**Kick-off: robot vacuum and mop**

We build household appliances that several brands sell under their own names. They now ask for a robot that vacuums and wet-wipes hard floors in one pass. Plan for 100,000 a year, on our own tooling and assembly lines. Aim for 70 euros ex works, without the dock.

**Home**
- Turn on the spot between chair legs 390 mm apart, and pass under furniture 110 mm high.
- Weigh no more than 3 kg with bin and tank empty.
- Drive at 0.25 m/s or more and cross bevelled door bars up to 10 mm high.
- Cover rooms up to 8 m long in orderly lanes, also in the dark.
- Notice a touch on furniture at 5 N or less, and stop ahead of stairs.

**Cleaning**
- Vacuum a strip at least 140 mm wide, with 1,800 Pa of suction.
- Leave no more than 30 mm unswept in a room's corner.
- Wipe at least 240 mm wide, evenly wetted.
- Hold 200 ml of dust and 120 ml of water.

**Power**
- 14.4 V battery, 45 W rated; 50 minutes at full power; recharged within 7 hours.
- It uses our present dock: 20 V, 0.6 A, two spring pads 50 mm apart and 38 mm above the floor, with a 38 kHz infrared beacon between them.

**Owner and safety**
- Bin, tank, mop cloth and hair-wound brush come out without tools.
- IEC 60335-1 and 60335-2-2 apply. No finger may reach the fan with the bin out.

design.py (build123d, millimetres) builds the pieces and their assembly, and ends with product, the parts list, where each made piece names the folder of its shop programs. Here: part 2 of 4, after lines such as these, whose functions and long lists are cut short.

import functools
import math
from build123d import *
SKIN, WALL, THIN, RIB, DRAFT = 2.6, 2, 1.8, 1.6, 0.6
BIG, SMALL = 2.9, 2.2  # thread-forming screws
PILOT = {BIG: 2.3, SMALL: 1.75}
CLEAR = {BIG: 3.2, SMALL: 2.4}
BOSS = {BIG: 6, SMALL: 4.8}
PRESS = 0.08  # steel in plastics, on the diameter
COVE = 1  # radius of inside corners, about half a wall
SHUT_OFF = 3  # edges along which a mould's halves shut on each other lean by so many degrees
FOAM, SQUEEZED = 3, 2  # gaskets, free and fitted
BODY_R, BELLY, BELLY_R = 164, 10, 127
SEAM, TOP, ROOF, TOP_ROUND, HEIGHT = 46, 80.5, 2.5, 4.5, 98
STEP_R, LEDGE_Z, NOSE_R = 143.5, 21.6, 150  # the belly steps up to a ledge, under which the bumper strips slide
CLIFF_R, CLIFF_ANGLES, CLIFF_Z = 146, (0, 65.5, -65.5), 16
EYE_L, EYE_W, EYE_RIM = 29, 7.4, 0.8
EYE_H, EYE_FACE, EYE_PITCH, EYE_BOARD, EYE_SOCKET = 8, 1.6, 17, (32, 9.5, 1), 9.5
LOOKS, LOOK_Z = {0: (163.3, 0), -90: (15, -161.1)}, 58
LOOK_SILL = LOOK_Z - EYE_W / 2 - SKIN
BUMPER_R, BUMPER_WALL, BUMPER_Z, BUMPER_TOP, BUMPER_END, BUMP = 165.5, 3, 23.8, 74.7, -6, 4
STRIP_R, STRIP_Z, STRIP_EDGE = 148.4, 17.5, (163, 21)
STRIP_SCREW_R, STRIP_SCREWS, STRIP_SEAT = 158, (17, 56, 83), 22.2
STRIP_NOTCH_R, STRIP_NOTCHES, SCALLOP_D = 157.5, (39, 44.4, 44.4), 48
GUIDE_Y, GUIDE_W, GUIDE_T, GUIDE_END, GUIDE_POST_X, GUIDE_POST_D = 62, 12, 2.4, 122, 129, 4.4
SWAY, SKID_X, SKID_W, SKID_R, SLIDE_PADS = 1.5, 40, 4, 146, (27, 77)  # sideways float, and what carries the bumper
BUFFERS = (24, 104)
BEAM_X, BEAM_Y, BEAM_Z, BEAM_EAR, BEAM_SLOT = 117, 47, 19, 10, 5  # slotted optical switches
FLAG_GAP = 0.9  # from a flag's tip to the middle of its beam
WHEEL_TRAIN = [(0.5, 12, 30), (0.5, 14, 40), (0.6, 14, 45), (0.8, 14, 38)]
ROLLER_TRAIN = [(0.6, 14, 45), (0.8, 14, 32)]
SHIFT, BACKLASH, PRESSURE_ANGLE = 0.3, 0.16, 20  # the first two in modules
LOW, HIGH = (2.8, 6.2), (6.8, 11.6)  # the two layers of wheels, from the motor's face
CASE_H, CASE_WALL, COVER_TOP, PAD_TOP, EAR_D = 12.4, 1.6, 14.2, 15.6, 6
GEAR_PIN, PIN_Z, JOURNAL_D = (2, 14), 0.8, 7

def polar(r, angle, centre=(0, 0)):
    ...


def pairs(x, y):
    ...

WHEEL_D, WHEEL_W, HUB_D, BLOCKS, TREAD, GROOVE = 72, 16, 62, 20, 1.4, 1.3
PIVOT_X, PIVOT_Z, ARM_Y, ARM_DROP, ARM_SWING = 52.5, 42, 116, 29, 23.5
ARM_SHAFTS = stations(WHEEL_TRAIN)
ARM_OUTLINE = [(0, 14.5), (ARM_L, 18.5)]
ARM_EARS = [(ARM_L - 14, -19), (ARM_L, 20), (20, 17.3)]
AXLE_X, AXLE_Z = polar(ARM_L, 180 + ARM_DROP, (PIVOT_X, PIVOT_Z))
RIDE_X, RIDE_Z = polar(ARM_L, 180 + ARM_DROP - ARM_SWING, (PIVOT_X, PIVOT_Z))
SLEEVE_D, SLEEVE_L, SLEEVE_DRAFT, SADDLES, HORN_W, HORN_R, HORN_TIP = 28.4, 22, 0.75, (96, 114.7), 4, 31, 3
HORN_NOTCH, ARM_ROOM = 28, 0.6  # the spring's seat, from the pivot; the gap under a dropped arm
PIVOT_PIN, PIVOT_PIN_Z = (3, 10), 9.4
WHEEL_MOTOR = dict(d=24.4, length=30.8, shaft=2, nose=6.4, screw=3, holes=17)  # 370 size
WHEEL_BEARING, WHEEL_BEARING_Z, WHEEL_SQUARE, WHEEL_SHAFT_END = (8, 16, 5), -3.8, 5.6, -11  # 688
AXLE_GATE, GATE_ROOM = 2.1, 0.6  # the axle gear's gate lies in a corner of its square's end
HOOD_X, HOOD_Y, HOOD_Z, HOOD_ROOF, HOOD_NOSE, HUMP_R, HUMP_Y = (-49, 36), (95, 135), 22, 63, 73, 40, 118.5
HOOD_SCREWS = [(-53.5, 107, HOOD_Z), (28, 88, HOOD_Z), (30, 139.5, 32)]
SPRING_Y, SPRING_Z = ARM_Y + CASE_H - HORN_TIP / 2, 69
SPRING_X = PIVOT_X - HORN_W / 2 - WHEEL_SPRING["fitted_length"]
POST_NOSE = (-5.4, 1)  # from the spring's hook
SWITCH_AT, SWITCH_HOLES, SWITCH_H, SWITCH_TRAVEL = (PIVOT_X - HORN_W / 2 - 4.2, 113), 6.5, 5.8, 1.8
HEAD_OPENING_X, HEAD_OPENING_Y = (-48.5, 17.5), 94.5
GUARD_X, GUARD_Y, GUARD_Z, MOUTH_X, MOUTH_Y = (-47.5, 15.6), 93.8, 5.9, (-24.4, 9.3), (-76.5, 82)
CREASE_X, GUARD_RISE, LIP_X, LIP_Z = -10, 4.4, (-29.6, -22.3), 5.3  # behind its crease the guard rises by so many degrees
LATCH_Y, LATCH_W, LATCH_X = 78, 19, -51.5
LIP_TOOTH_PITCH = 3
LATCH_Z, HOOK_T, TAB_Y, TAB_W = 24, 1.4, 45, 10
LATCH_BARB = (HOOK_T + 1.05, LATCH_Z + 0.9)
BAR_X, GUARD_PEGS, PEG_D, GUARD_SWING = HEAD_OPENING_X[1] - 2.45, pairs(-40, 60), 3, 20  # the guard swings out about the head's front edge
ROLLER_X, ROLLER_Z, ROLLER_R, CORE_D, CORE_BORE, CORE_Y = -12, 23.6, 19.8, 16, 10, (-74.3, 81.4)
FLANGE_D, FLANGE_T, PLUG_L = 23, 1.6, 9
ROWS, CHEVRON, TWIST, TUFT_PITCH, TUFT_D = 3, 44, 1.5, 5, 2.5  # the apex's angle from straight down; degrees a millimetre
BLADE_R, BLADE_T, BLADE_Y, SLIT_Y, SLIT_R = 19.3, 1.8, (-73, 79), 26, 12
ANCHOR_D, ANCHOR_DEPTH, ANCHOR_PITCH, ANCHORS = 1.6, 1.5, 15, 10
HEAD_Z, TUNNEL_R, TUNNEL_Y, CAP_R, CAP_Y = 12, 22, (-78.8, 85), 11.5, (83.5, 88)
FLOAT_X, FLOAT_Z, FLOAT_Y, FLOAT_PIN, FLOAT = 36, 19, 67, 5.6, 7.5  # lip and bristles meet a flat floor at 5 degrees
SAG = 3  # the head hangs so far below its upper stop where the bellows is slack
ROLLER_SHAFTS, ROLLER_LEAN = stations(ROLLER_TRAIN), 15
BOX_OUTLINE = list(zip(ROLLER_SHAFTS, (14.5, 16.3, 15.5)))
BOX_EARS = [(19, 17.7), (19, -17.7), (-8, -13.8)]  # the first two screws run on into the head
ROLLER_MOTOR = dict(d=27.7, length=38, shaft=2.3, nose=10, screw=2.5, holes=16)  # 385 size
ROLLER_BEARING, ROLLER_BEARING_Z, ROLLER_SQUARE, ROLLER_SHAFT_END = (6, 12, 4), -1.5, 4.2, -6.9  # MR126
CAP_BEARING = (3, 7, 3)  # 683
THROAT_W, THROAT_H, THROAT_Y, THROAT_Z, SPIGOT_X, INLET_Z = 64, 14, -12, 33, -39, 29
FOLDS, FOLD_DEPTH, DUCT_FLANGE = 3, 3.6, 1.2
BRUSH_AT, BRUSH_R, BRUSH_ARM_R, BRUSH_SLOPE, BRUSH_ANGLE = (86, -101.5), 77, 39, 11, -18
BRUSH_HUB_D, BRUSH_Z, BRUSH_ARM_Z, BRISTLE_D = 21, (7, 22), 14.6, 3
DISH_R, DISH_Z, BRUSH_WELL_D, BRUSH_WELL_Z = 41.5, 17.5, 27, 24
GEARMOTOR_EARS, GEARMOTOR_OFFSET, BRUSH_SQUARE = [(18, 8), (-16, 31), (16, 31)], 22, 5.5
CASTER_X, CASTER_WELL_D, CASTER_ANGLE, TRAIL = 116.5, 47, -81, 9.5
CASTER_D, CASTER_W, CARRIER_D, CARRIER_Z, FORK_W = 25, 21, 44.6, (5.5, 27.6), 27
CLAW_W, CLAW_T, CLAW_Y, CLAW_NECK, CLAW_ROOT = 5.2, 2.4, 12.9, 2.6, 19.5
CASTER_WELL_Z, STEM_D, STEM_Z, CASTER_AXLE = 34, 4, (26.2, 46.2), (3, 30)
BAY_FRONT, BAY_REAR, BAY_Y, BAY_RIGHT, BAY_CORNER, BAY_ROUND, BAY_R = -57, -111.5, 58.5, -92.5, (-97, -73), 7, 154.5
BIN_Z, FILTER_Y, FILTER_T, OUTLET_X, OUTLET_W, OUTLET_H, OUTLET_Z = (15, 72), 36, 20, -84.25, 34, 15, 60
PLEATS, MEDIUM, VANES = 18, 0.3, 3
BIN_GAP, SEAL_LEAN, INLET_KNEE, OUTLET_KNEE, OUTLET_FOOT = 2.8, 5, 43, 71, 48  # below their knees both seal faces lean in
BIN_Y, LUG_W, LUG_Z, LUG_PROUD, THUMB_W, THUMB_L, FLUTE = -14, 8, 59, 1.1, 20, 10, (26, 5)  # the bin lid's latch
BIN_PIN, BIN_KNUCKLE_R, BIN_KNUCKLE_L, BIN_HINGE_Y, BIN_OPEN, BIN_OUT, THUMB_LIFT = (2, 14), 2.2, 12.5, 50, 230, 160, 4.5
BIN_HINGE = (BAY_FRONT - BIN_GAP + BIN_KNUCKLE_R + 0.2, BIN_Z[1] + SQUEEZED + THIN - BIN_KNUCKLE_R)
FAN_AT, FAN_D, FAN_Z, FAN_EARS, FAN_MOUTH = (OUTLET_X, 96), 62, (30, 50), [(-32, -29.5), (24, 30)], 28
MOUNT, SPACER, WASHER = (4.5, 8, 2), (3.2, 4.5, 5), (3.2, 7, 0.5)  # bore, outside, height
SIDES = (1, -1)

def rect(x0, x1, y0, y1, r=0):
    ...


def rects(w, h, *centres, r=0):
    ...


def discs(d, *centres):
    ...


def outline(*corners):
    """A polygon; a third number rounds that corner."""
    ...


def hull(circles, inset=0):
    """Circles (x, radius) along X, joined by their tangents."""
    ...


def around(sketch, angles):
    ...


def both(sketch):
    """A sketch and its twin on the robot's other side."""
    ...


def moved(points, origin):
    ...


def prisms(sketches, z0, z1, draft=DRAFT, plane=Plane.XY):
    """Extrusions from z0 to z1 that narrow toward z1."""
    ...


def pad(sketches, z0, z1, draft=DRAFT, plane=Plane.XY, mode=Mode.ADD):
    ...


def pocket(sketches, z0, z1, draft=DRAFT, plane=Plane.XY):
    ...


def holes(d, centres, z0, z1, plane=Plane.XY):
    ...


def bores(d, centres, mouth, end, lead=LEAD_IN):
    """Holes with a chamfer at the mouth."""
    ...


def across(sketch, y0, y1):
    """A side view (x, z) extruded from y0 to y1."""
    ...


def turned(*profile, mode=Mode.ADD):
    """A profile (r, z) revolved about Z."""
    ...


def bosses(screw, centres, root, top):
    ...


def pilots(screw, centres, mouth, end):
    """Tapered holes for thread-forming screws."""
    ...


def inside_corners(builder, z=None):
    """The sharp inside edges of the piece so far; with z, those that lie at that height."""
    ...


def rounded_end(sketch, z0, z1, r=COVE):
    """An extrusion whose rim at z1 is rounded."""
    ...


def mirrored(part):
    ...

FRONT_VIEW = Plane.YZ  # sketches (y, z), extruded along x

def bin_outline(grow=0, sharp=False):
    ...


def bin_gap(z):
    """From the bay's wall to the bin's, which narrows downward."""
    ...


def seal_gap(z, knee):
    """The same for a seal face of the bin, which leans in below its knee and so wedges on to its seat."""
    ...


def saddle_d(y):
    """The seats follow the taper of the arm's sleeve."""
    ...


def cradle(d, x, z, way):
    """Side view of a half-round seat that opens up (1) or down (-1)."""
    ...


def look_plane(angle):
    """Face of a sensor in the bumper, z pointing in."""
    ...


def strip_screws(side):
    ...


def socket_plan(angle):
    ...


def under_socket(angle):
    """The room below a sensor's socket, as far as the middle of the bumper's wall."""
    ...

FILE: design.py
def make_bumper():
    inner, lean = BUMPER_R - BUMPER_WALL, (BUMPER_TOP - BUMPER_Z) * math.tan(math.radians(DRAFT))
    y0, y1, sill = GUIDE_Y - GUIDE_W / 2, GUIDE_Y + GUIDE_W / 2, LOOK_SILL
    arm = (rect(GUIDE_END, BUMPER_R, y0, y1) & discs(2 * inner + 2)) + rect(GUIDE_END - 3, GUIDE_END, GUIDE_Y - 2, GUIDE_Y + 2)
    flag = outline((BEAM_X + FLAG_GAP, BEAM_Y - 0.6), (BEAM_X + 14, BEAM_Y - 0.6), (BEAM_X + 17, y0), (BEAM_X + 9.5, y0), (BEAM_X + 9.5, BEAM_Y + 0.6, 1.5), (BEAM_X + FLAG_GAP, BEAM_Y + 0.6))
    # Each post rests in the V of its slot, whose flanks turn a push from the side into a move to the rear
    r = GUIDE_POST_D / 2 + 0.15
    shoulder, end = SWAY - r * math.tan(math.pi / 8), BUMP - 0.2 + r
    slot = outline((-r * math.sqrt(2), 0, r), (shoulder, -SWAY - r, r), (end, -SWAY - r, r - 0.2), (end, SWAY + r, r - 0.2), (shoulder, SWAY + r, r))
    skid = rect(SKID_X - SKID_W / 2, SKID_X + SKID_W / 2, 0, BUMPER_R) & (discs(2 * inner + 2) - discs(2 * SKID_R))
    with BuildPart() as p:
        turned((inner, BUMPER_Z), (BUMPER_R, BUMPER_Z), (BUMPER_R - lean, BUMPER_TOP, 0.9), (inner + lean, BUMPER_TOP))
        pocket(rect(-200, BUMPER_END, -200, 200), BUMPER_Z - 1, TOP, -DRAFT)
        # Bosses for the strips' screws, two slotted arms with spring seats and flags, and two skids that carry the ends
        pad(around(discs(BOSS[SMALL] + 0.2, (STRIP_SCREW_R, 0)) + rect(STRIP_SCREW_R, inner + 1, -1, 1), [*STRIP_SCREWS, *[-a for a in STRIP_SCREWS[:-1]]]), BUMPER_Z, BUMPER_Z + 8)
        pad(both(arm + flag - Pos(GUIDE_POST_X + 0.1, GUIDE_Y) * slot) + both(skid), BUMPER_Z, BUMPER_Z + GUIDE_T, 0)
        # Four ribs meet the chassis's nose behind the arms' stops
        pad([s for y in BUFFERS for s in both(rect(math.sqrt(NOSE_R ** 2 - y ** 2) + BUMP, BUMPER_R, y, y + THIN) & discs(inner + BUMPER_R))], BUMPER_Z, SEAM - 4)
        # Sockets of the front sensor and the wall sensor
        for angle in LOOKS:
            pad(socket_plan(angle) & discs(inner + BUMPER_R), sill, LOOK_Z + EYE_W / 2 + SKIN)
            add(under_socket(angle) - prisms(discs(2 * inner - 0.8), sill, BUMPER_Z, -DRAFT)[0])
            pocket(rects(EYE_L + 0.2, EYE_W + 0.2, r=1.2), 0, EYE_H + 1, plane=look_plane(angle))
            pocket(rects(EYE_L + 2 * EYE_RIM + 0.3, EYE_W + 2 * EYE_RIM + 0.3, r=1.4), 0, -6, -DRAFT, look_plane(angle))
        pad(Rot(0, 0, -STRIP_SCREWS[-1]) * (discs(BOSS[SMALL] + 0.6, (STRIP_SCREW_R + 0.1, 0)) + rect(STRIP_SCREW_R, inner + 1, -1.3, 1.3)), sill, BUMPER_Z)
        pilots(SMALL, strip_screws(1) + strip_screws(-1), BUMPER_Z, BUMPER_Z + 6.5)
    return p.part


def bumper_strip(side):
    edge_r, edge_z = STRIP_EDGE
    with BuildPart() as p:
        turned((STRIP_R, STRIP_Z), (edge_r, edge_z, 3), (BUMPER_R, BUMPER_Z - 0.8), (BUMPER_R, BUMPER_Z), (BUMPER_R - BUMPER_WALL, BUMPER_Z), (edge_r - 1, edge_z + 1.8), (STRIP_R, STRIP_Z + WALL))
        tip = BUMPER_END + BUMPER_R
        pad(outline((0, side * 0.1), (200, side * 0.1), (200, side * 180), (BUMPER_END, side * 180), (BUMPER_END, side * (BUMPER_R - 1)), (tip - 141, side * 135)), BUMPER_Z, 0, mode=Mode.INTERSECT)
        pad(discs(7.4, *strip_screws(side)), BUMPER_Z, edge_z - 0.15, -DRAFT)
        pad(around(rect(STRIP_R + 0.1, STRIP_R + 5, -RIB / 2, RIB / 2), [side * a for a in SLIDE_PADS]), STRIP_Z + RIB, LEDGE_Z - 0.3)  # they keep the bumper down, under the ledge
        for angle, width in zip(CLIFF_ANGLES, STRIP_NOTCHES):
            mouth = width / 2 + 3
            pocket(Rot(0, 0, angle) * outline((STRIP_NOTCH_R, -width / 2), (STRIP_NOTCH_R, width / 2), (STRIP_R - 1.5, width / 2, 2), (STRIP_R - 4, mouth + 2), (STRIP_R - 4, -mouth - 2), (STRIP_R - 1.5, -width / 2, 2)), BUMPER_Z, 0, 0)
        if side < 0:
            pocket(discs(SCALLOP_D, BRUSH_AT), BUMPER_Z, 0, 0)
        holes(5, strip_screws(side), 0, STRIP_SEAT)
        holes(CLEAR[SMALL], strip_screws(side), 0, BUMPER_Z)
    return p.part


def make_left_bumper_strip():
    return bumper_strip(1)


def make_right_bumper_strip():
    return bumper_strip(-1)


# ---- Gears and gearcases. Their Z is the shafts' direction, from the motor's face
@functools.cache
def teeth(module, count, shift):
    """An involute outline with a tooth on +X."""
    alpha = math.radians(PRESSURE_ANGLE)
    base, root, tip = module * count / 2 * math.cos(alpha), module * (count / 2 - 1.25 + shift), module * (count / 2 + 1 + shift)

    def half(r):
        roll = math.acos(min(base / r, 1))
        return math.degrees((math.pi / 2 + 2 * shift * math.tan(alpha) - BACKLASH / 2) / count + math.tan(alpha) - alpha - math.tan(roll) + roll)

    foot = base if base - root > 0.4 * module else root
    edges, pitch = [], 360 / count
    for k in range(count):
        at = lambda r, side, n=k: polar(r, n * pitch + side * half(r))
        for side in SIDES:
            edges.append(Edge.make_three_point_arc(at(foot, side), at(0.6 * foot + 0.4 * tip, side), at(tip, side)))
            if foot > root:
                edges.append(Edge.make_line(at(root, side), at(foot, side)))
        edges += [Edge.make_line(at(tip, -1), at(tip, 1)), Edge.make_line(at(root, 1), at(root, -1, k + 1))]
    return Face(Wire(edges))


def pinion_teeth(stage):
    return teeth(stage[0], stage[1], SHIFT)


def wheel_teeth(stage):
    """With a gap on -X, toward its pinion."""
    return Rot(0, 0, 180 + 180 / stage[2]) * teeth(stage[0], stage[2], -SHIFT)


def web(stage, hub_d):
    """The ring that is cored out between a wheel's hub and its rim."""
    return discs(stage[0] * (stage[2] - 8)) - discs(hub_d)


def motor_pinion(stage, motor):
    """It is pressed on until the shaft meets the floor of its bore."""
    with BuildPart() as p:
        pad(pinion_teeth(stage), LOW[0] - 0.2, LOW[1] + 0.4, 0)
        pad(discs(motor["shaft"] + 2), LOW[1] + 0.4, HIGH[0] + 1)
        bores(motor["shaft"] - PRESS, [(0, 0)], LOW[0] - 0.2, HIGH[0], 0.3)
    return p.part


def compound_gear(k):
    """The wheel of one stage with the pinion of the next; the layers change from gear to gear."""
    wheel, pinion = (LOW, (LOW[1], HIGH[1])) if k % 2 == 0 else (HIGH[::-1], (HIGH[0], LOW[0]))
    with BuildPart() as p:
        pad(wheel_teeth(WHEEL_TRAIN[k]), *wheel, 0)
        pad(pinion_teeth(WHEEL_TRAIN[k + 1]), *pinion, 0)
        pocket(web(WHEEL_TRAIN[k], GEAR_PIN[0] + 3), wheel[0], sum(wheel) / 2)
        bores(GEAR_PIN[0] + 0.12, [(0, 0)], LOW[0], CASE_H, 0.3)
    return p.part


def make_wheel_pinion():
    return motor_pinion(WHEEL_TRAIN[0], WHEEL_MOTOR)


def make_roller_pinion():
    return motor_pinion(ROLLER_TRAIN[0], ROLLER_MOTOR)


def make_first_gear():
    return compound_gear(0)


def make_second_gear():
    return compound_gear(1)


def make_third_gear():
    return compound_gear(2)


def output_gear(stage, bearing, bearing_z, square, end):
    """A wheel on its own hollow shaft: a journal for the cover, a shoulder and seat for the ball bearing, and a square end."""
    bore, _, width = bearing
    with BuildPart() as p:
        pad(wheel_teeth(stage), *HIGH, 0)
        pocket(web(stage, bore + 2.2), HIGH[1], sum(HIGH) / 2)
        pad(discs(JOURNAL_D), HIGH[1], COVER_TOP - 0.3, 0)
        pad(discs(bore + 1.8), HIGH[0], bearing_z + width)
        pad(discs(bore + PRESS), bearing_z + width, bearing_z - 0.6, 0)
        pad(discs(bore + PRESS), bearing_z - 0.6, bearing_z - 1.2, 30)
        pad(rects(square, square), bearing_z - 0.6, end)
        pocket(discs(bore / 2 + 0.4), COVER_TOP, bearing_z + 1.5)
    return p.part


def make_axle_gear():
    with BuildPart() as p:
        add(output_gear(WHEEL_TRAIN[-1], WHEEL_BEARING, WHEEL_BEARING_Z, WHEEL_SQUARE, WHEEL_SHAFT_END))
        holes(PILOT[BIG], [(0, 0)], WHEEL_SHAFT_END, 0)
    return p.part


def make_roller_gear():
    return output_gear(ROLLER_TRAIN[-1], ROLLER_BEARING, ROLLER_BEARING_Z, ROLLER_SQUARE, ROLLER_SHAFT_END)


def gearcase(circles, ears, shafts, motor, bearing, bearing_z):
    """The cover shuts the pins in their blind holes, and keeps the output gear's shoulder on the ball bearing, which so is captive in its moulded seat."""
    pins, output = [(x, 0) for x in shafts[1:-1]], [(shafts[-1], 0)]
    _, seat, width = bearing
    with BuildPart() as p:
        pad([hull(circles), discs(EAR_D, *ears)], CASE_H, 0)
        pocket(hull(circles, CASE_WALL), CASE_H, THIN)
        fillet(inside_corners(p, THIN), CASE_WALL / 2)
        pad(discs(GEAR_PIN[0] + 2.6, *pins), THIN, LOW[0] - 0.2)
        pad(discs(seat + 3.4, *output), max(THIN, bearing_z + width), bearing_z - 1)
        bores(seat - PRESS, output, max(THIN, bearing_z + width), bearing_z)
        holes(seat - 2, output, bearing_z - 1, 0)
        bores(GEAR_PIN[0] + 0.03, pins, LOW[0] - 0.2, PIN_Z, 0.3)
        holes(motor["nose"] + 0.1, [(0, 0)], 0, THIN)
        holes(motor["screw"] + 0.3, pairs(0, motor["holes"] / 2), 0, THIN)
    return p.part


def gearcase_cover(circles, ears, shafts):
    """Tapered tongues enter the case first, and lead the pins and the journal into their chamfered holes."""
    pins, output = [(x, 0) for x in shafts[1:-1]], [(shafts[-1], 0)]
    rim = hull(circles, CASE_WALL + 0.1) - hull(circles, CASE_WALL + 1.6)
    tongues = rim & (rects(4, 60, (sum(shafts[-2:]) / 2, 0)) + rects(30, 8, (-20, 0)))
    with BuildPart() as p:
        pad([hull(circles), discs(EAR_D, *ears)], CASE_H, COVER_TOP)
        pad([discs(GEAR_PIN[0] + 2.6, *pins), discs(JOURNAL_D + 3, *output)], CASE_H, HIGH[1] + 0.2)
        pad(discs(GEAR_PIN[0] + 3, (0, 0), *pins), COVER_TOP, PAD_TOP)
        pad(discs(JOURNAL_D + 3.4, *output), COVER_TOP, COVER_TOP + 1)
        pad(tongues, CASE_H, CASE_H - 4, 6)
        bores(GEAR_PIN[0] + 0.05, pins, HIGH[1] + 0.2, PIN_Z + GEAR_PIN[1] + 0.1, 0.5)
        bores(JOURNAL_D + 0.2, output, HIGH[1] + 0.2, COVER_TOP)
        holes(CLEAR[SMALL], ears, CASE_H, COVER_TOP)
        holes(4.4, ears, CASE_H + 1, COVER_TOP)
    return p.part


# ---- Wheel modules
def arm_plane(side):
    return Plane((PIVOT_X, side * ARM_Y, PIVOT_Z), x_dir=(AXLE_X - PIVOT_X, 0, AXLE_Z - PIVOT_Z), z_dir=(0, side, 0))


@functools.cache
def make_left_arm_case():
    """Gearcase and suspension arm in one. The sleeve round the motor is its inboard pivot; the horn meets the stops, and the spring's hook lies in a notch in the front of its tip."""
    upright, hook = Rot(0, 0, 90 + ARM_DROP), SPRING_Z - PIVOT_Z
    with BuildPart() as p:
        add(gearcase(ARM_OUTLINE, ARM_EARS, ARM_SHAFTS, WHEEL_MOTOR, WHEEL_BEARING, WHEEL_BEARING_Z))
        fillet(inside_corners(p, 0), CASE_WALL / 2)
        pad(discs(SLEEVE_D) - discs(WHEEL_MOTOR["d"] + 0.2), 0, -SLEEVE_L, SLEEVE_DRAFT)
        fillet(min(inside_corners(p, 0), key=lambda e: e.radius), CASE_WALL / 2)
        pad(upright * (rect(ARM_OUTLINE[0][1] - 1, HORN_R, -HORN_W / 2, HORN_W / 2) - discs(2, (HORN_NOTCH, HORN_W / 2))), CASE_H, 0)
        pocket(upright * rect(hook - 1.8, HORN_R + 1, -HORN_W, HORN_W), CASE_H - HORN_TIP, -1, -DRAFT)
        pilots(SMALL, ARM_EARS, CASE_H, 1.5)
    return p.part


def make_right_arm_case():
    return mirrored(make_left_arm_case())


@functools.cache
def make_left_arm_cover():
    """Its steel pin is the arm's outboard pivot, and takes most of the spring's pull."""
    with BuildPart() as p:
        add(gearcase_cover(ARM_OUTLINE, ARM_EARS, ARM_SHAFTS))
        pad(discs(PIVOT_PIN[0] + 3.6), CASE_H, PIVOT_PIN_Z - 1.1)
        pad(discs(PIVOT_PIN[0] + 3.6), COVER_TOP, PAD_TOP)
        bores(PIVOT_PIN[0] - PRESS, [(0, 0)], PAD_TOP, PIVOT_PIN_Z, 0.3)
    return p.part


def make_right_arm_cover():
    return mirrored(make_left_arm_cover())


@functools.cache
def make_wheel_hub():
    """In the arm's frame, on the axle: a closed inboard face, keys for the tyre, and a collar that overlaps the bearing's boss against hair."""
    out, face, shoulder = -1, -1 - WHEEL_W, WHEEL_BEARING_Z - 1.2
    with BuildPart() as p:
        pad(discs(HUB_D), out, face, 1)
        pocket(discs(HUB_D - 5.6), out, face + WALL)
        pad(discs(25) - discs(22), face + 1, out - 1)
        pad(around(rect(12, HUB_D / 2 - 2, -0.7, 0.7), range(0, 360, 60)), face + 1, out - 3)
        pad(discs(11), face + 1, shoulder)
        fillet(inside_corners(p), COVE)
        pocket(around(rects(2.4, 3, (HUB_D / 2, 0)), [k * 360 / BLOCKS for k in range(BLOCKS)]), face, face + 3, 0)
        pocket(rects(WHEEL_SQUARE + 0.1, WHEEL_SQUARE + 0.1), shoulder, WHEEL_SHAFT_END)
        # The socket's corners are sunk, so that the gate's vestige is free whichever way the square goes in
        corner = (WHEEL_SQUARE + 0.1) / 2 - (shoulder - WHEEL_SHAFT_END) * math.tan(math.radians(DRAFT))
        pocket(around(rect(AXLE_GATE - 0.7, corner, AXLE_GATE - 0.7, corner), range(0, 360, 90)), WHEEL_SHAFT_END, WHEEL_SHAFT_END - GATE_ROOM)
        pocket(discs(6.4), face, WHEEL_SHAFT_END - WALL)
        holes(CLEAR[BIG], [(0, 0)], face, 0)
    return p.part


def make_tyre():
    """Two rows of blocks, half a pitch apart."""
    out, face, r = -1, -1 - WHEEL_W, WHEEL_D / 2
    middle = (out + face) / 2
    with BuildPart() as p:
        turned((HUB_D / 2 - 1.5, face), (r - 0.9, face), (r - 0.1, face + 0.8), (r, middle - 0.5), (r - 0.7, middle), (r, middle + 0.5), (r - 0.1, out - 0.8), (r - 0.9, out), (HUB_D / 2 - 1.5, out))
        for row, edge in enumerate((out, face)):
            pocket(around(rects(2 * TREAD, GROOVE, (r, 0)), [(k + row / 2) * 360 / BLOCKS for k in range(BLOCKS)]), edge, middle)
        pocket(discs(HUB_D - 2.6), out, face, 0)
        add(make_wheel_hub(), mode=Mode.SUBTRACT)
    return p.part


def under_nose():
    """The room below the wheel housing's roof, ahead of its side walls."""
    return prisms(rect(HOOD_X[1] - 0.2, 120, HOOD_Y[0] - 12, 180), HOOD_ROOF - THIN, HOOD_Z, -SHUT_OFF)[0]


def under_ear():
    """The room below its raised outboard ear."""
    x, y, z = HOOD_SCREWS[2]
    return prisms(rect(x - 4, x + 4, HOOD_Y[1] - 0.6, y + 3.2), z, HOOD_Z, -SHUT_OFF)[0]


def spring_post(profile):
    """A side view, measured from the spring's hook, between the post's two tapered flanks."""
    view = outline(*moved(profile, (SPRING_X, SPRING_Z)))
    return across(view, *HOOD_Y)[0] & prisms(rects(50, 4.3, (SPRING_X, SPRING_Y)), HOOD_ROOF - THIN + 0.5, TOP, SHUT_OFF)[0]


@functools.cache
def make_left_wheel_housing():
    """Covers the wheel, caps the pivots of the arm and the brush head, and anchors the spring"""
    (x0, x1), (y0, y1), under = HOOD_X, HOOD_Y, HOOD_ROOF - THIN
    horn_y = ARM_Y + CASE_H + 0.4
    horn_x = PIVOT_X + (HOOD_ROOF - PIVOT_Z) * math.tan(math.radians(ARM_SWING)) + HORN_W / 2 / math.cos(math.radians(ARM_SWING))
    hump = lambda inset: across(discs(2 * (HUMP_R - inset), (RIDE_X, RIDE_Z)), y0, y1)[0] & prisms(rect(x0 + inset, x1, y0 + inset, HUMP_Y - inset), HOOD_Z, TOP)[0]
    with BuildPart() as p:
        pad(rect(x0, x1, y0, y1), HOOD_Z, HOOD_ROOF)
        add(hump(0))
        pocket(rect(x0 + THIN, x1 + 1, y0 + THIN, y1 - THIN), HOOD_Z, under)
        add(hump(THIN), mode=Mode.SUBTRACT)
        add(under_nose(), mode=Mode.SUBTRACT)
        pad(outline((x1 - 1, y0 + 0.6), (HOOD_NOSE, y0 + 0.6), (HOOD_NOSE, horn_y - 0.5), (horn_x + 2, horn_y + 4), (PIVOT_X + 7, y1 - 1), (x1 - 1, y1 - 1)), under, HOOD_ROOF, 0)
        # The inboard cap bears on the motor sleeve, the middle one only under a blow; the side walls run on into them and carry the wheel's load
        for y, start, relief in ((SADDLES[0] + 0.8, x1 - 12, 0), (SADDLES[1], x1 - 4, 0.6)):
            pad(rect(start, PIVOT_X + 16, y - 0.8, y + 0.8), PIVOT_Z - 2, under + 0.5, -DRAFT)
            add(across(cradle(saddle_d(y) + relief, PIVOT_X, PIVOT_Z, -1), y - 1.8, y + 1.8), mode=Mode.SUBTRACT)
        # The thrust wall outside the arm forks over the pivot pin
        pad(rect(x1 - 12, PIVOT_X + 6, ARM_Y + PAD_TOP + 0.4, ARM_Y + PAD_TOP + 2.1), PIVOT_Z - 4, under + 0.5, -DRAFT)
        fillet([e for e in inside_corners(p) if y0 + THIN <= e.center().Y <= y1 - THIN and (e.center().Z > under - 0.1 and e.length > 5 or e.center().X < x0 + 2 * THIN)], COVE)
        mouth = outline((PIVOT_X, PIVOT_Z - 1), (PIVOT_X - 3, PIVOT_Z - 5), (PIVOT_X + 3, PIVOT_Z - 5))
        add(across(cradle(PIVOT_PIN[0] + 0.1, PIVOT_X, PIVOT_Z, -1) + mouth, ARM_Y + PAD_TOP, y1), mode=Mode.SUBTRACT)
        # The ends of this slot stop the horn
        pocket(rect(PIVOT_X - HORN_W / 2, horn_x, ARM_Y - 0.2, horn_y), HOOD_ROOF, under - COVE, 0)
        # The spring hooks under the nose of a buttressed post; the window under it lets the mould form the nose
        add(spring_post([(-4.1, under - SPRING_Z), (14, under - SPRING_Z), (13, -4.4), (-0.05, -3.9), (-0.2, 2.6), (-5.3, 2.6), POST_NOSE, (-4.25, 0.8)]))
        pocket(rect(SPRING_X - 6.6, SPRING_X - 4.11, SPRING_Y - 2.4, SPRING_Y + 2.4), under, HOOD_ROOF, 0)
        # A peg and a screw hold the drop switch
        peg, screw = moved(pairs(0, SWITCH_HOLES / 2), SWITCH_AT)
        pad(discs(1.9, peg), under + 0.5, HOOD_ROOF + 3, 0)
        bosses(SMALL, [screw], under + 0.5, HOOD_ROOF - 6.9)
        pilots(SMALL, [screw], HOOD_ROOF, HOOD_ROOF - 7)
        # Three screw ears; the inboard one reaches over the brush head's pivot
        (ax, ay, az), (bx, by, bz), (cx, cy, cz) = HOOD_SCREWS
        pad(rect(ax - 4, x0 + 1, ay - 4.6, ay + 4.6), az, az + WALL)
        pad([rect(ax - 3, x0 + 1, ay + side * 3.1, ay + side * 4.5) for side in SIDES], az + 1, az + 6.5)
        pad(outline((bx - 5, y0 + 1), (bx - 5, FLOAT_Y + 6), (bx - 1, FLOAT_Y + 2), (FLOAT_X + 5, FLOAT_Y + 2), (FLOAT_X + 5, FLOAT_Y + 7), (bx + 5, FLOAT_Y + 7), (bx + 5, y0 + 1)), bz, bz + WALL)
        pad([rect(bx - 4.9, bx - 3.3, FLOAT_Y + 7, y0 + 1), rect(bx + 3.3, bx + 4.9, FLOAT_Y + 2.5, y0 + 1)], bz + 1, bz + 7)
        pad(rect(cx - 4, cx + 4, y1 - 1, cy + 3.2), cz, cz + WALL)
        add(under_ear() & prisms(rect(x0, x1 + 1, y0, y1 + 0.3), cz, HOOD_Z)[0] - under_nose())
        fillet([e for e in inside_corners(p, bz + WALL) if abs(e.center().X - bx) < 3.5], COVE / 2)
        holes(CLEAR[BIG], [s[:2] for s in HOOD_SCREWS], HOOD_Z, SEAM)
    return p.part


def make_right_wheel_housing():
    return mirrored(make_left_wheel_housing())


# ---- Brush head
def sagged():
    """From the head at its upper stop, as its pieces are drawn, to where it hangs."""
    return Pos(FLOAT_X, 0, FLOAT_Z) * Rot(0, -SAG, 0) * Pos(-FLOAT_X, 0, -FLOAT_Z)


def box_plane():
    x, z = polar(ROLLER_SHAFTS[-1], 90 - ROLLER_LEAN, (ROLLER_X, ROLLER_Z))
    return Plane((x, TUNNEL_Y[0], z), x_dir=(ROLLER_X - x, 0, ROLLER_Z - z), z_dir=(0, -1, 0))


def make_roller_gearcase():
    with BuildPart() as p:
        add(gearcase(BOX_OUTLINE, BOX_EARS, ROLLER_SHAFTS, ROLLER_MOTOR, ROLLER_BEARING, ROLLER_BEARING_Z))
        pocket(discs(CLEAR[SMALL], *BOX_EARS[:2]), 0, CASE_H, -0.8)
        pilots(SMALL, BOX_EARS[2:], CASE_H, 1.5)
    return p.part


def make_roller_gear_cover():
    return gearcase_cover(BOX_OUTLINE, BOX_EARS, ROLLER_SHAFTS)


def vault(r, y0, y1, z0=HEAD_Z, x=ROLLER_X, z=ROLLER_Z):
    """A round-topped tunnel, open below, with draft on its sides and ends."""
    arch = Pos(x, z) * Rot(0, 0, -90) * hull([(0, r), (SEAM, r + SEAM * math.sin(math.radians(1)))])
    return across(arch, y0 - 1, y1 + 1)[0] & prisms(rect(x - 40, x + 40, y0, y1), z0, TOP)[0]


def arm_underside():
    """Side view (x, z) of a trailing arm's lower edge. Each arm rocks on the chassis's floor: its tail is the upper stop, its heel the lower."""
    root, heel = HEAD_Z + WALL - 0.5, HEAD_OPENING_X[1]
    heel_z = FLOAT_Z + (BELLY + SKIN - FLOAT_Z) * math.cos(math.radians(FLOAT)) + (FLOAT_X - heel) * math.sin(math.radians(FLOAT))
    return [(ROLLER_X + TUNNEL_R - 1, root), (heel - 2.4, root), (heel - 2.2, heel_z), (heel + 1, heel_z), (FLOAT_X + 12, BELLY + SKIN)]


def under_spigot():
    """The room below the throat's spigot."""
    return prisms(rect(-100, ROLLER_X - TUNNEL_R + 2.4, THROAT_Y - THROAT_W / 2 - 2.2, THROAT_Y + THROAT_W / 2 + 2.2), THROAT_Z, HEAD_Z, -SHUT_OFF)[0]

def make_brush_head():
    """The roller's tunnel; it floats on two trailing arms"""
    (y0, y1), wall, deck = TUNNEL_Y, 1.7, HEAD_Z + WALL
    rear = ROLLER_X - TUNNEL_R
    ears = [box_plane().from_local_coords(e) for e in BOX_EARS[:2]]
    arm = outline(*arm_underside(), (arm_underside()[-1][0] - 0.3, BELLY + 6), (FLOAT_X + 2, FLOAT_Z + 4.5), (ROLLER_X + TUNNEL_R - 1, FLOAT_Z + 8))
    spigot = prisms(rects(THROAT_W + 3.6, THROAT_H + 3.6, (THROAT_Y, THROAT_Z), r=4.8), SPIGOT_X, ROLLER_X - 5, -DRAFT, FRONT_VIEW)[0]
    with BuildPart() as apron:
        pad(rects(3.3, 2 * THROAT_W, (rear + 0.9, THROAT_Y)), THROAT_Z + THROAT_H, HEAD_Z)
        add(spigot)
        fillet([e for e in inside_corners(apron) if e.center().X < rear], COVE)
        add(under_spigot(), mode=Mode.INTERSECT)
    with BuildPart() as p:
        pad(rect(GUARD_X[0] + 1.5, BAR_X, 1 - GUARD_Y, GUARD_Y - 1) + rects(8, LATCH_W - 5, *pairs(LATCH_X + 5.5, LATCH_Y)), HEAD_Z, deck)
        pocket([rect(rear + 3, 30, -100, y0), rect(-60, rear, THROAT_Y - THROAT_W / 2 - 5, THROAT_Y + THROAT_W / 2 + 5)], HEAD_Z, deck, 0)
        add([vault(TUNNEL_R, y0 - 1, y1), vault(CAP_R + 0.2 + wall, y1 - 2, GUARD_Y + 0.4)])
        pad(rects(THIN, LATCH_W - 5, *pairs(LATCH_X + 2.45, LATCH_Y)), deck, LATCH_Z)
        fillet([e for e in inside_corners(p) if e.center().Z > deck - 0.1 and e.center().Y > y0 and e.center().X > LATCH_X + 3], COVE)
        add([vault(EAR_D / 2, y0 - 1, y0 + 9, x=e.X, z=e.Z) for e in ears])
        pocket(rect(rear - 1, 30, -100, y0) - rect(-60, rear + 3, -100, 0), HEAD_Z, deck, 0)
        pocket(rect(-40, 30, -100, y0), deck, TOP, 0)
        for side in SIDES:
            add(across(arm, side * (FLOAT_Y - 2), side * (FLOAT_Y + 2))[0] & prisms(rects(60, 3.4, (30, side * FLOAT_Y)), HEAD_Z, SEAM)[0])
            add(across(discs(FLOAT_PIN, (FLOAT_X, FLOAT_Z)), side * FLOAT_Y, side * (FLOAT_Y + 5.5)))
        add([spigot, apron.part])
        pad(rects(THROAT_W + 5.8, THROAT_H + 5.8, (THROAT_Y, THROAT_Z), r=5.9), SPIGOT_X + 1.2, SPIGOT_X, 30, FRONT_VIEW)  # the duct's bead
        for room in (vault(TUNNEL_R - wall, y0 + THIN, y1 - wall, HEAD_Z - 1), vault(CAP_R + 0.2, y1 - 4, GUARD_Y - 1.2, HEAD_Z - 1)):
            add(room.fillet(COVE, [e for e in room.edges() if abs((e % 0.5).Y) < 0.5 and e.center().Z > HEAD_Z]), mode=Mode.SUBTRACT)
        pocket(rects(THROAT_W, THROAT_H, (THROAT_Y, THROAT_Z), r=3), SPIGOT_X, ROLLER_X - 6, plane=FRONT_VIEW)
        # The guard's tabs curl over two rounded bars, and its pegs stand in two holes
        slot = rect(BAR_X - 4.7, BAR_X, HEAD_Z, deck + 0.5) - discs(2 * WALL, (BAR_X, HEAD_Z))
        add([s for side in SIDES for s in across(slot, side * (TAB_Y - TAB_W / 2 - 0.3), side * (TAB_Y + TAB_W / 2 + 0.3))], mode=Mode.SUBTRACT)
        bores(PEG_D + 0.3, GUARD_PEGS, HEAD_Z, deck)
        holes(ROLLER_BEARING[1] + 3.5, [(ROLLER_SHAFTS[-1], 0)], 0, -4, box_plane())
        holes(PILOT[SMALL], BOX_EARS[:2], 0, -8, box_plane())
    return p.part


def latch_blade(y, profile):
    """A side view (ahead of LATCH_X, z) of one of the guard's latches, between its two tapered flanks."""
    view = outline(*[(LATCH_X + u, z) for u, z in profile])
    return across(view, y - TAB_W, y + TAB_W)[0] & prisms(rects(14, TAB_W + 0.4, (LATCH_X, y)), HEAD_Z - 1, SEAM, SHUT_OFF)[0]


def guard_latch(y):
    """A springy leg with a ramped barb that looks forward."""
    root, tip = HEAD_Z - 1, LATCH_Z + 3.4
    return latch_blade(y, [(0, root), (HOOK_T, root), (HOOK_T + 0.14, LATCH_Z - 0.05), LATCH_BARB, (LATCH_BARB[0], LATCH_Z + 1.3), (HOOK_T - 0.2, tip), (0.4, tip)])


def guard_tab(y):
    """A short tab that curls forward round the head's front edge, and so leaves its slot as the guard swings."""
    edge = (BAR_X, HEAD_Z)
    curl = (discs(2 * (WALL + 0.15 + RIB), edge) - discs(2 * (WALL + 0.15), edge)) & outline(edge, polar(8, 115, edge), polar(8, 190, edge))
    return across(curl, y - TAB_W / 2, y + TAB_W / 2)


def sole(x, lift=0):
    """A point of the guard's underside, behind its crease."""
    return x, GUARD_Z + lift + (CREASE_X - x) * math.tan(math.radians(GUARD_RISE))


def guard_underside():
    """Its side view (x, z), from front to rear."""
    rear, front = GUARD_X
    return [(front, HEAD_Z), (front - 0.1, BELLY), (0, BELLY - 0.8, 20), (CREASE_X, GUARD_Z, 12), (*sole(rear + 5), 6), (rear, HEAD_Z - 1.5), (rear, HEAD_Z)]


@functools.cache
def make_roller_guard():
    rear, top, post = GUARD_X[0], HEAD_Z, LATCH_X + HOOK_T
    with BuildPart() as p:
        add(across(outline(*guard_underside(), (rear + THIN, top), (*sole(rear + 5.6, THIN), 4), sole(CREASE_X - 0.1, THIN), (-0.1, BELLY + 1), (MOUTH_X[1] - 1, top)), -GUARD_Y, GUARD_Y))
        pocket(rect(*MOUTH_X, *MOUTH_Y), top, 0, 0)
        add(across(outline(sole(MOUTH_X[0] + 0.5, 0.1), (MOUTH_X[0] + 0.5, top), sole(MOUTH_X[0] - 3, 3.1)), *MOUTH_Y), mode=Mode.SUBTRACT)  # the dirt's ramp
        # A rib closes the tunnel's rear; a rib and a post hold the roller's bearing cap
        pad(rect(ROLLER_X - TUNNEL_R, ROLLER_X - TUNNEL_R + RIB, TUNNEL_Y[0], TUNNEL_Y[1]), sole(ROLLER_X - TUNNEL_R, 1)[1], top)
        pad(rects(16, RIB, (ROLLER_X - 2, CAP_Y[1] - 2)), GUARD_Z + THIN - 0.2, ROLLER_Z - CAP_R - 0.1)
        pad(rect(ROLLER_X - 6, ROLLER_X + 2, CAP_Y[1] + 0.1, CAP_Y[1] + 2.1), GUARD_Z + THIN - 0.2, top + 5)
        for side in SIDES:
            # A latch stands on the bar of each finger loop, and lets go when the loop is pulled
            y = side * LATCH_Y
            pad(rect(LATCH_X, rear + 1, y - LATCH_W / 2, y + LATCH_W / 2, 1) - rect(post, rear, y - LATCH_W / 2 + 2.4, y + LATCH_W / 2 - 2.4), top - 0.3, BELLY - 1)
            add(guard_latch(y))
            # The guard swings out on two tabs at its front; two pegs keep it from sliding off them while it is shut
            add(guard_tab(side * TAB_Y))
        pad(discs(PEG_D + 0.1, *GUARD_PEGS), sole(GUARD_PEGS[0][0], 1)[1], top + THIN)
    return p.part


def make_scraper_lip():
    heel, tip = LIP_X
    with BuildPart() as p:
        add(across(outline(sole(heel), sole(MOUTH_X[0] + 0.7), (tip, LIP_Z + 0.3), (tip - 0.6, LIP_Z), sole(heel + 0.1, -0.8)), *MOUTH_Y))
        teeth_y = [MOUTH_Y[0] + LIP_TOOTH_PITCH * k for k in range(1, round((MOUTH_Y[1] - MOUTH_Y[0]) / LIP_TOOTH_PITCH))]
        pocket(rects(2, 1.2, *[(heel, y) for y in teeth_y]), BELLY, LIP_Z, 0)
    return p.part


def make_suction_duct():
    """Bellows of 30 Shore A along Z, moulded for the head at mid float, so that half of the head's weight is left to press the brush on the floor.
    Two flanges sit in the bay's wall, the rear one a wedge for the bin's gasket; the collar is stretched over the bead of the head's spigot"""
    first, last, neck = WALL + 0.4 + DUCT_FLANGE + 0.4, (sagged() * Pos(SPIGOT_X + 2, 0, THROAT_Z)).position.X - BAY_FRONT, 1.5
    section = lambda grow: rects(THROAT_W + 2 * grow, THROAT_H + 2 * grow, r=3 + grow)
    lean = lambda z: Pos(0, 0, z) * Rot(-SAG * min(max((z - first) / (last - first), 0), 1), 0, 0)
    pitch, seat = (last - first) / FOLDS, SQUEEZED - seal_gap(INLET_Z, INLET_KNEE)
    folds = [(neck + out, first + k * pitch + z) for k in range(FOLDS) for out, z in ((0, 0.3), (FOLD_DEPTH, pitch / 2 - 0.35), (FOLD_DEPTH, pitch / 2 + 0.35), (0, pitch - 0.3))]
    inside = [(neck, 2 * seat), *folds, (neck, last + 2)]
    with BuildPart() as p:
        loft([lean(z) * section(grow + 1) for grow, z in inside], ruled=True)
        pad(section(6), 2 * seat, 0, 0)
        pad(section(3.4), -1.7, 0, 0, Plane(lean(last + 2)))
        pad(section(5.5), WALL + 0.4, WALL + 0.4 + DUCT_FLANGE, 0)
        loft([lean(z) * section(grow) for grow, z in inside], ruled=True, mode=Mode.SUBTRACT)
        split(bisect_by=Plane(Pos(0, 0, seat) * Rot(SEAL_LEAN, 0, 0)))
    return p.part


# ---- Roller: its Z is the robot's y, its X points at the chevron's apex, 44 degrees forward of straight down
def roller_plane():
    return Plane((ROLLER_X, 0, ROLLER_Z), x_dir=(math.sin(math.radians(CHEVRON)), 0, -math.cos(math.radians(CHEVRON))), z_dir=(0, 1, 0))


def tuft_places():
    """(angle, z) of each tuft."""
    steps = range(math.ceil(BLADE_Y[0] / TUFT_PITCH), math.floor(BLADE_Y[1] / TUFT_PITCH) + 1)
    return [(row * 360 / ROWS + TWIST * abs(k) * TUFT_PITCH, k * TUFT_PITCH) for row in range(ROWS) for k in steps]


def tuft_place(angle, z):
    return Rot(0, 0, angle) * Pos(0, 0, z) * Rot(0, 90, 0)


def anchor_places(row_angle=0):
    """(angle, z) of the blind holes under a blade."""
    return [(row_angle + TWIST * abs(z), z) for z in (ANCHOR_PITCH * (k - (ANCHORS - 1) / 2) for k in range(ANCHORS))]


def blade_angles():
    return [(k + 0.5) * 360 / ROWS for k in range(ROWS)]


def anchors(places):
    """What a drill leaves there, and the blade's melt fills."""
    r, floor = ANCHOR_D / 2, CORE_D / 2 - ANCHOR_DEPTH
    with BuildPart() as p:
        turned((0, floor - 0.6 * r), (r, floor), (r, CORE_D / 2 + 0.3), (0, CORE_D / 2 + 0.3))
    return [tuft_place(*place) * p.part for place in places]


def make_roller_core():
    with BuildPart() as p:
        pad(discs(CORE_D) - discs(CORE_BORE), *CORE_Y, 0)
        with Locations(*[tuft_place(*t) * Pos(0, 0, CORE_D / 2 - 1) for t in tuft_places()]):
            Cylinder(TUFT_D / 2, 6, mode=Mode.SUBTRACT)
        add(anchors([place for a in blade_angles() for place in anchor_places(a)]), mode=Mode.SUBTRACT)
    return p.part


def make_roller_blade():
    """A chevron between two rows of tufts, slit in three so that it bends freely, and rooted in the core's blind holes."""
    section = rect(CORE_D / 2 - 1, BLADE_R, -BLADE_T / 2, BLADE_T / 2) - Rot(0, 0, 180) * discs(CORE_D)
    with BuildPart() as p:
        for end in BLADE_Y:
            loft([Rot(0, 0, TWIST * abs(end) * k / 8) * Pos(0, 0, end * k / 8) * section for k in range(9)])
        for side in SIDES:
            pocket(discs(3 * BLADE_R) - discs(2 * SLIT_R), side * SLIT_Y - 1, side * SLIT_Y + 1, 0)
        add(anchors(anchor_places()))
    return p.part


def roller_plug():
    """Solvent-glued into the core; the flange keeps thread out of the bearings."""
    r = CORE_BORE / 2 - 0.03
    with BuildPart() as p:
        turned((0, -FLANGE_T), (FLANGE_D / 2 - 0.4, -FLANGE_T), (FLANGE_D / 2, 0), (r, 0), (r - 0.08, PLUG_L - 2), (r - 0.5, PLUG_L), (0, PLUG_L))
    return p.part


def make_roller_drive_plug():
    with BuildPart() as p:
        add(roller_plug())
        pocket(rects(ROLLER_SQUARE + 0.2, ROLLER_SQUARE + 0.2), -FLANGE_T, 3)
        pocket(discs(CORE_BORE - 3.6), PLUG_L, 4.5)
    return p.part


def make_roller_idle_plug():
    with BuildPart() as p:
        add(roller_plug())
        pad(discs(4.2), -FLANGE_T, CORE_Y[1] - CAP_Y[0])
        bores(CAP_BEARING[0] - PRESS, [(0, 0)], CORE_Y[1] - CAP_Y[0], PLUG_L, 0.3)
        pocket(discs(CORE_BORE - 3.6), PLUG_L, 5)
    return p.part


def make_bearing_cap():
    """Carries the roller's free end; its flats keep it from turning in the head"""
    depth, (_, seat, width) = CAP_Y[1] - CAP_Y[0], CAP_BEARING
    shape = lambda r: discs(2 * r) + rect(0, r, -r, r)
    with BuildPart() as p:
        pad(shape(CAP_R), 0, depth)
        pocket(shape(CAP_R - RIB) - discs(seat + 3.2), 0, depth - 1.5)
        bores(seat - PRESS, [(0, 0)], 0, width)
        holes(seat - 1.6, [(0, 0)], 0, depth)
    return p.part


# ---- Side brush and caster
def brush_arm_plane(k):
    """Z runs out along an arm, sloping to the floor."""
    out = polar(math.cos(math.radians(BRUSH_SLOPE)), 120 * k)
    return Plane((0, 0, BRUSH_ARM_Z), x_dir=(*polar(1, 120 * k + 90), 0), z_dir=(*out, -math.sin(math.radians(BRUSH_SLOPE))))


def make_side_brush():
    (low, high), r = BRUSH_Z, BRUSH_HUB_D / 2
    with BuildPart() as p:
        turned((0, low), (r - 0.5, low, 4), (r, BRUSH_ARM_Z - 2), (r - 0.3, high), (0, high))
        for k in range(3):
            pad(outline((-2.3, -1.4), (2.3, -1.4), (2.6, 0), (2.3, 1.4), (-2.3, 1.4), (-2.6, 0)), r - 2, BRUSH_ARM_R - 7, 0, brush_arm_plane(k))
            pad(discs(BRISTLE_D + 1.8), BRUSH_ARM_R - 8, BRUSH_ARM_R, 0, brush_arm_plane(k))
            holes(BRISTLE_D, [(0, 0)], BRUSH_ARM_R - 6, BRUSH_ARM_R, brush_arm_plane(k))
        pocket(discs(2 * r - 4.4) - discs(11), high, low + 4)
        pocket(rects(BRUSH_SQUARE + 0.25, BRUSH_SQUARE + 0.25), high, low + 4.6)
        holes(6.2, [(0, 0)], low, low + 2.6)
        holes(3.3, [(0, 0)], low, high)
    return p.part


def make_felt_seal():
    """Round the side brush's shaft"""
    with BuildPart() as p:
        pad(discs(16) - discs(8), 0, BRUSH_WELL_Z - BRUSH_Z[1], 0)
    return p.part


def make_caster_carrier():
    """A dome with the roller's pocket toward +X. The axle snaps into two slit claws, and pulls out with the roller for cleaning."""
    r, (low, high), axle_z = CARRIER_D / 2, CARRIER_Z, CASTER_D / 2
    fork = lambda grow: rect(TRAIL - CASTER_D / 2 - 1 - grow, r + 10, -FORK_W / 2 - grow, FORK_W / 2 + grow, 5 + grow)
    neck, foot = CLAW_NECK / 2, axle_z - 3
    seat = discs(CASTER_AXLE[0] + 0.04, (TRAIL, axle_z)) + outline(*moved([(-0.6, CLAW_ROOT), (-0.7, axle_z), (-neck, axle_z), (-neck, axle_z - 1.3), (-neck - 0.6, foot), (-neck - 0.6, low),
                                                                           (neck + 0.6, low), (neck + 0.6, foot), (neck, axle_z - 1.3), (neck, axle_z), (0.7, axle_z), (0.6, CLAW_ROOT)], (TRAIL, 0)))
    dome = lambda inset: ((0, low + inset), (r - 9 - inset / 2, low + inset, 12 - inset), (r - 0.2 - inset, low + 8 + inset / 2, 9 - inset), (r - inset, high), (0, high))
    with BuildPart() as room:
        turned(*dome(RIB))
        pocket(fork(RIB + 0.3), low, high + 1)
        pocket(rects(CLAW_W + 5, CARRIER_D, (TRAIL, 0)), low, CLAW_ROOT + RIB)
    with BuildPart() as p:
        turned(*dome(0))
        add(room.part, mode=Mode.SUBTRACT)
        add(rounded_end(fork(0), low - 1, high - RIB), mode=Mode.SUBTRACT)
        pocket(rects(CLAW_W + 2.4, CASTER_AXLE[1] + 0.6, (TRAIL, 0), r=1), low - 1, CLAW_ROOT)
        pad(rects(CLAW_W, CLAW_T, *pairs(TRAIL, CLAW_Y)), high - 1, foot)
        add(across(seat, -CLAW_Y - CLAW_T / 2, CLAW_Y + CLAW_T / 2), mode=Mode.SUBTRACT)
        pad(discs(STEM_D + 4), high - 1, CASTER_WELL_Z)
        fillet(inside_corners(p, high) + [e for e in inside_corners(p) if e.center().X < TRAIL - CLAW_W and e.center().Z < foot + RIB], RIB / 2)
        bores(STEM_D - PRESS, [(0, 0)], CASTER_WELL_Z, high - 3)
    return p.part


def make_caster_roller():
    r, half, bore = CASTER_D / 2, CASTER_W / 2, CASTER_AXLE[0] / 2 + 0.1
    with BuildPart() as p:
        with BuildSketch(Plane.XZ):
            with BuildLine():
                ThreePointArc((r - 2, -half), (r, 0), (r - 2, half))
                Polyline((r - 2, half), (r - 3.4, half), (r - 3.6, 1.2), (3.3, 1.2), (3.1, half + 1.1), (bore + 0.14, half + 1.1), (bore, 0), (bore + 0.14, -half - 1.1), (3.1, -half - 1.1), (3.3, -1.2), (r - 3.6, -1.2), (r - 3.4, -half), (r - 2, -half))
            make_face()
        revolve(axis=Axis.Z)
    return p.part


STEM_PROFILE = [(0, STEM_Z[0]), (STEM_D / 2 - 0.4, STEM_Z[0]), (STEM_D / 2, STEM_Z[0] + 0.6), (STEM_D / 2, STEM_Z[1] - 0.1), (STEM_D / 2 + 0.1, STEM_Z[1]), (3.5, STEM_Z[1]), (3.5, STEM_Z[1] + 1.2), (3.2, STEM_Z[1] + 1.5), (0, STEM_Z[1] + 1.5)]


def make_caster_stem():
    """A headed pin; its knurled end is pressed into the carrier from above"""
    with BuildPart() as p:
        turned(*STEM_PROFILE)
    return p.part


# ---- Dust bin, fan duct and water tank
def bin_hinges():
    return [BIN_Y + side * BIN_HINGE_Y for side in SIDES]


def bin_form(inset):
    """The bin's outside, inset by so much: two leaning seal faces, and a flute that lets a thumb behind the lid's latch."""
    (low, high), (flute_w, flute_d) = BIN_Z, FLUTE
    front = lambda z: (BAY_FRONT - seal_gap(z, INLET_KNEE) - inset, z)
    left = lambda z: (BAY_Y - seal_gap(z, OUTLET_KNEE) - inset, z)
    rear, foot = BAY_REAR + BIN_GAP + inset, left(OUTLET_FOOT)[0] - bin_gap(low - 1) + bin_gap(OUTLET_FOOT)
    with BuildPart() as p:
        pad(bin_outline(-BIN_GAP - inset, sharp=True), high, low + inset)
        add(across(outline(front(INLET_KNEE + 5), front(low - 1), (BAY_FRONT, low - 1), (BAY_FRONT, INLET_KNEE + 5)), BAY_RIGHT, BAY_Y), mode=Mode.SUBTRACT)
        pocket(outline(left(high + 1), left(OUTLET_FOOT), (foot, low - 1), (BAY_Y, low - 1), (BAY_Y, high + 1)), BAY_REAR, BAY_FRONT, 0, FRONT_VIEW)
        fillet([e for e in p.edges() if abs((e % 0.5).Z) > 0.9], BAY_ROUND - BIN_GAP - inset)
        fillet(p.faces().sort_by(Axis.Z)[0].edges(), COVE + THIN - inset)
        pocket(rect(rear - 10, rear + flute_d, BIN_Y - flute_w / 2 - inset, BIN_Y + flute_w / 2 + inset, 3 + inset), low - 1, LUG_Z - 2 + inset)
        fillet(inside_corners(p, LUG_Z - 2 + inset), COVE + inset)
    return p.part


def over_lug():
    """The room above the bin's lug."""
    rear = BAY_REAR + bin_gap(LUG_Z)
    return prisms(rect(rear - LUG_PROUD - 0.3, rear + 0.3, BIN_Y - LUG_W / 2 - 0.3, BIN_Y + LUG_W / 2 + 0.3), LUG_Z, BIN_Z[1] + 1, -SHUT_OFF)[0]


def latch_window():
    rear = BAY_REAR + BIN_GAP
    return prisms(rect(rear - 1.6, rear - 0.15, BIN_Y - LUG_W / 2 - 0.3, BIN_Y + LUG_W / 2 + 0.3), LUG_Z - 0.05, TOP, -SHUT_OFF)[0]


def make_dust_bin():
    (low, high), r = BIN_Z, BIN_KNUCKLE_R
    guides = [rects(w, RIB, (x, FILTER_Y + dy)) for x, w in ((BAY_FRONT - BIN_GAP - 4, 5), (BAY_REAR + BIN_GAP + 3.3, 4)) for dy in (-FILTER_T / 2 - 3.3, FILTER_T / 2 + 1.5)]
    rear, front, heel = BAY_REAR + bin_gap(LUG_Z), BAY_FRONT - BIN_GAP - 0.3, polar(r, -45, BIN_HINGE)
    lug = outline((rear + 0.5, LUG_Z), (rear - LUG_PROUD, LUG_Z), (rear - LUG_PROUD + 0.05, LUG_Z + 0.8), (rear + 0.5, LUG_Z + 3.2))
    knuckle = discs(2 * r, BIN_HINGE) + outline(heel, (front, heel[1] - heel[0] + front), (front, high), polar(r, 180, BIN_HINGE))  # the open lid's edge meets its bracket
    with BuildPart() as inside:
        pad(guides, high - 4, low + 1, -DRAFT)
        add(bin_form(THIN / 2), mode=Mode.INTERSECT)
    with BuildPart() as p:
        add(bin_form(0))
        add(bin_form(THIN), mode=Mode.SUBTRACT)
        fillet(inside_corners(p, low + THIN), COVE)
        add(inside.part)
        add(across(lug, BIN_Y - LUG_W / 2, BIN_Y + LUG_W / 2))
        for side, y in zip(SIDES, bin_hinges()):
            add(across(knuckle, y + side * 0.1, y + side * BIN_PIN[1] / 2))
            add(across(discs(BIN_PIN[0] - PRESS, BIN_HINGE), y, y + side * BIN_PIN[1]), mode=Mode.SUBTRACT)
        pocket(rects(THROAT_W, THROAT_H, (THROAT_Y, INLET_Z), r=3), BAY_FRONT, BAY_FRONT - BIN_GAP - 4.5, 0, FRONT_VIEW)
        add(across(rects(OUTLET_W, OUTLET_H, (OUTLET_X, OUTLET_Z), r=3), BAY_Y - BIN_GAP - 4, BAY_Y), mode=Mode.SUBTRACT)
    return p.part


def make_bin_lid():
    """Hinged along the front. One long latch rides over the ramp of the bin's lug, and lets go when a thumb lifts its tab; the finger well lifts lid and bin out."""
    under, well, rear = BIN_Z[1] + SQUEEZED, (OUTLET_X, BIN_Y), BAY_REAR + BIN_GAP
    top, tip = under + THIN, LUG_Z - THUMB_L
    latch = outline((rear - 0.05, under), (rear - 0.28, tip + 2), (rear - 0.8, tip), (rear - 1.35, tip), (rear - 1.6, under))
    knuckle = discs(2 * BIN_KNUCKLE_R, BIN_HINGE) + rect(BAY_FRONT - BIN_GAP - 1, BIN_HINGE[0], under, top)
    with BuildPart() as p:
        pad([bin_outline(-BIN_GAP), rect(rear - 1.6, rear + 1, BIN_Y - THUMB_W / 2, BIN_Y + THUMB_W / 2)], under, top)
        add(across(latch, BAY_RIGHT, BAY_Y)[0] & prisms(rects(10, THUMB_W, (rear, BIN_Y)), under, tip)[0])
        add(latch_window(), mode=Mode.SUBTRACT)
        for side, y in zip(SIDES, bin_hinges()):
            add(across(knuckle, y - side * 0.1, y - side * BIN_KNUCKLE_L))
            add(across(discs(BIN_PIN[0] + 0.2, BIN_HINGE), y, y - side * (BIN_PIN[1] / 2 + 0.2)), mode=Mode.SUBTRACT)
        pad(rects(RIB, 88, *[(OUTLET_X + side * 18.5, -26) for side in SIDES]), under, under - 5)
        pad(rects(30, 34, well, r=6), under, under - 10)
        pocket(rects(30 - 2 * THIN, 34 - 2 * THIN, well, r=6 - THIN), top, under - 10 + THIN)
        pad(rects(WALL, 32, well), top, under - 9, -DRAFT)
        fillet([e for e in inside_corners(p) if abs(e.center().X - OUTLET_X) < 21], COVE)
    return p.part


def make_lid_gasket():
    """Its crossbar seals the top of the filter."""
    with BuildPart() as p:
        pad(bin_outline(-BIN_GAP) - (bin_outline(-BIN_GAP - 3.6) - rects(60, 5, (OUTLET_X, FILTER_Y))), 0, FOAM, 0)
    return p.part


def port_gasket(w, h, width):
    with BuildPart() as p:
        pad(rects(w + 2 * width, h + 2 * width, r=3 + width) - rects(w, h, r=3), 0, FOAM, 0)
    return p.part


def make_inlet_gasket():
    return port_gasket(THROAT_W + 3, THROAT_H + 3, 4.5)


def make_outlet_gasket():
    return port_gasket(OUTLET_W, OUTLET_H, 3)


def bin_section(inset=0):
    """The bin's inside, seen from its end (x, z)."""
    low, high = BIN_Z[0] + THIN + inset, BIN_Z[1] - inset
    gap = lambda z: bin_gap(z) + THIN + 0.05 + inset
    foot = seal_gap(low, INLET_KNEE) + THIN + 0.05 + inset
    return outline((BAY_REAR + gap(low), low, COVE), (BAY_FRONT - foot, low, COVE), (BAY_FRONT - gap(INLET_KNEE), INLET_KNEE), (BAY_FRONT - gap(high), high), (BAY_REAR + gap(high), high))


def make_filter_screen():
    """A coarse grid ahead of the filter."""
    middle = (OUTLET_X - 1.1, (BIN_Z[0] + THIN + BIN_Z[1]) / 2)
    with BuildPart() as p:
        pad(bin_section(), 0, THIN, 0)
        pocket(rects(5, 11, *moved([(6.6 * (i - 2.5), 12.6 * (j - 1.5)) for i in range(6) for j in range(4)], middle)), 0, THIN, 0)
    return p.part


def make_inlet_flap():
    """Hangs inside the bin's inlet, glued along its top; the air lifts it."""
    with BuildPart() as p:
        pad(rects(THROAT_H + 8, THROAT_W + 2.4, r=2), 0, 0.5, 0)
    return p.part


def duct_mouth():
    return BAY_Y - seal_gap(OUTLET_Z, OUTLET_KNEE) + SQUEEZED


def make_fan_duct():
    """Soft hood, along Z from its leaning mouth on the bin's outlet to the fan's inlet. Its vanes and the grille behind them keep fingers from the impeller while the bin is out."""
    reach, pitch = FAN_AT[1] - duct_mouth(), (OUTLET_W + 1.2) / (VANES + 1)
    with BuildPart() as p:
        pad(rects(OUTLET_W + 4, OUTLET_H + 4, r=4), -1, reach + 19)
        pocket(rects(pitch - 1.2, OUTLET_H, *[(pitch * (k - VANES / 2), 0) for k in range(VANES + 1)], r=2), -1, reach + 17)
        holes(FAN_MOUTH + 2.2, [(0, reach)], OUTLET_H / 2 - 2, OUTLET_H, Plane.XZ)
        split(bisect_by=Plane(Rot(SEAL_LEAN, 0, 0)))
    return p.part


def make_rubber_mount():
    """One under and one over each of the fan's ears; the screw seats on a spacer that sets their squeeze."""
    return make_ring(*MOUNT)


def make_exhaust_foam():
    """A collar that lines the fan's outlet against its whine, and leaves the bore free."""
    height = FAN_Z[1] - FAN_Z[0]
    with BuildPart() as p:
        pad(rects(height + 5, 28, r=3) - rects(height - 3, 21, r=1), 0, 6, 0)
    return p.part
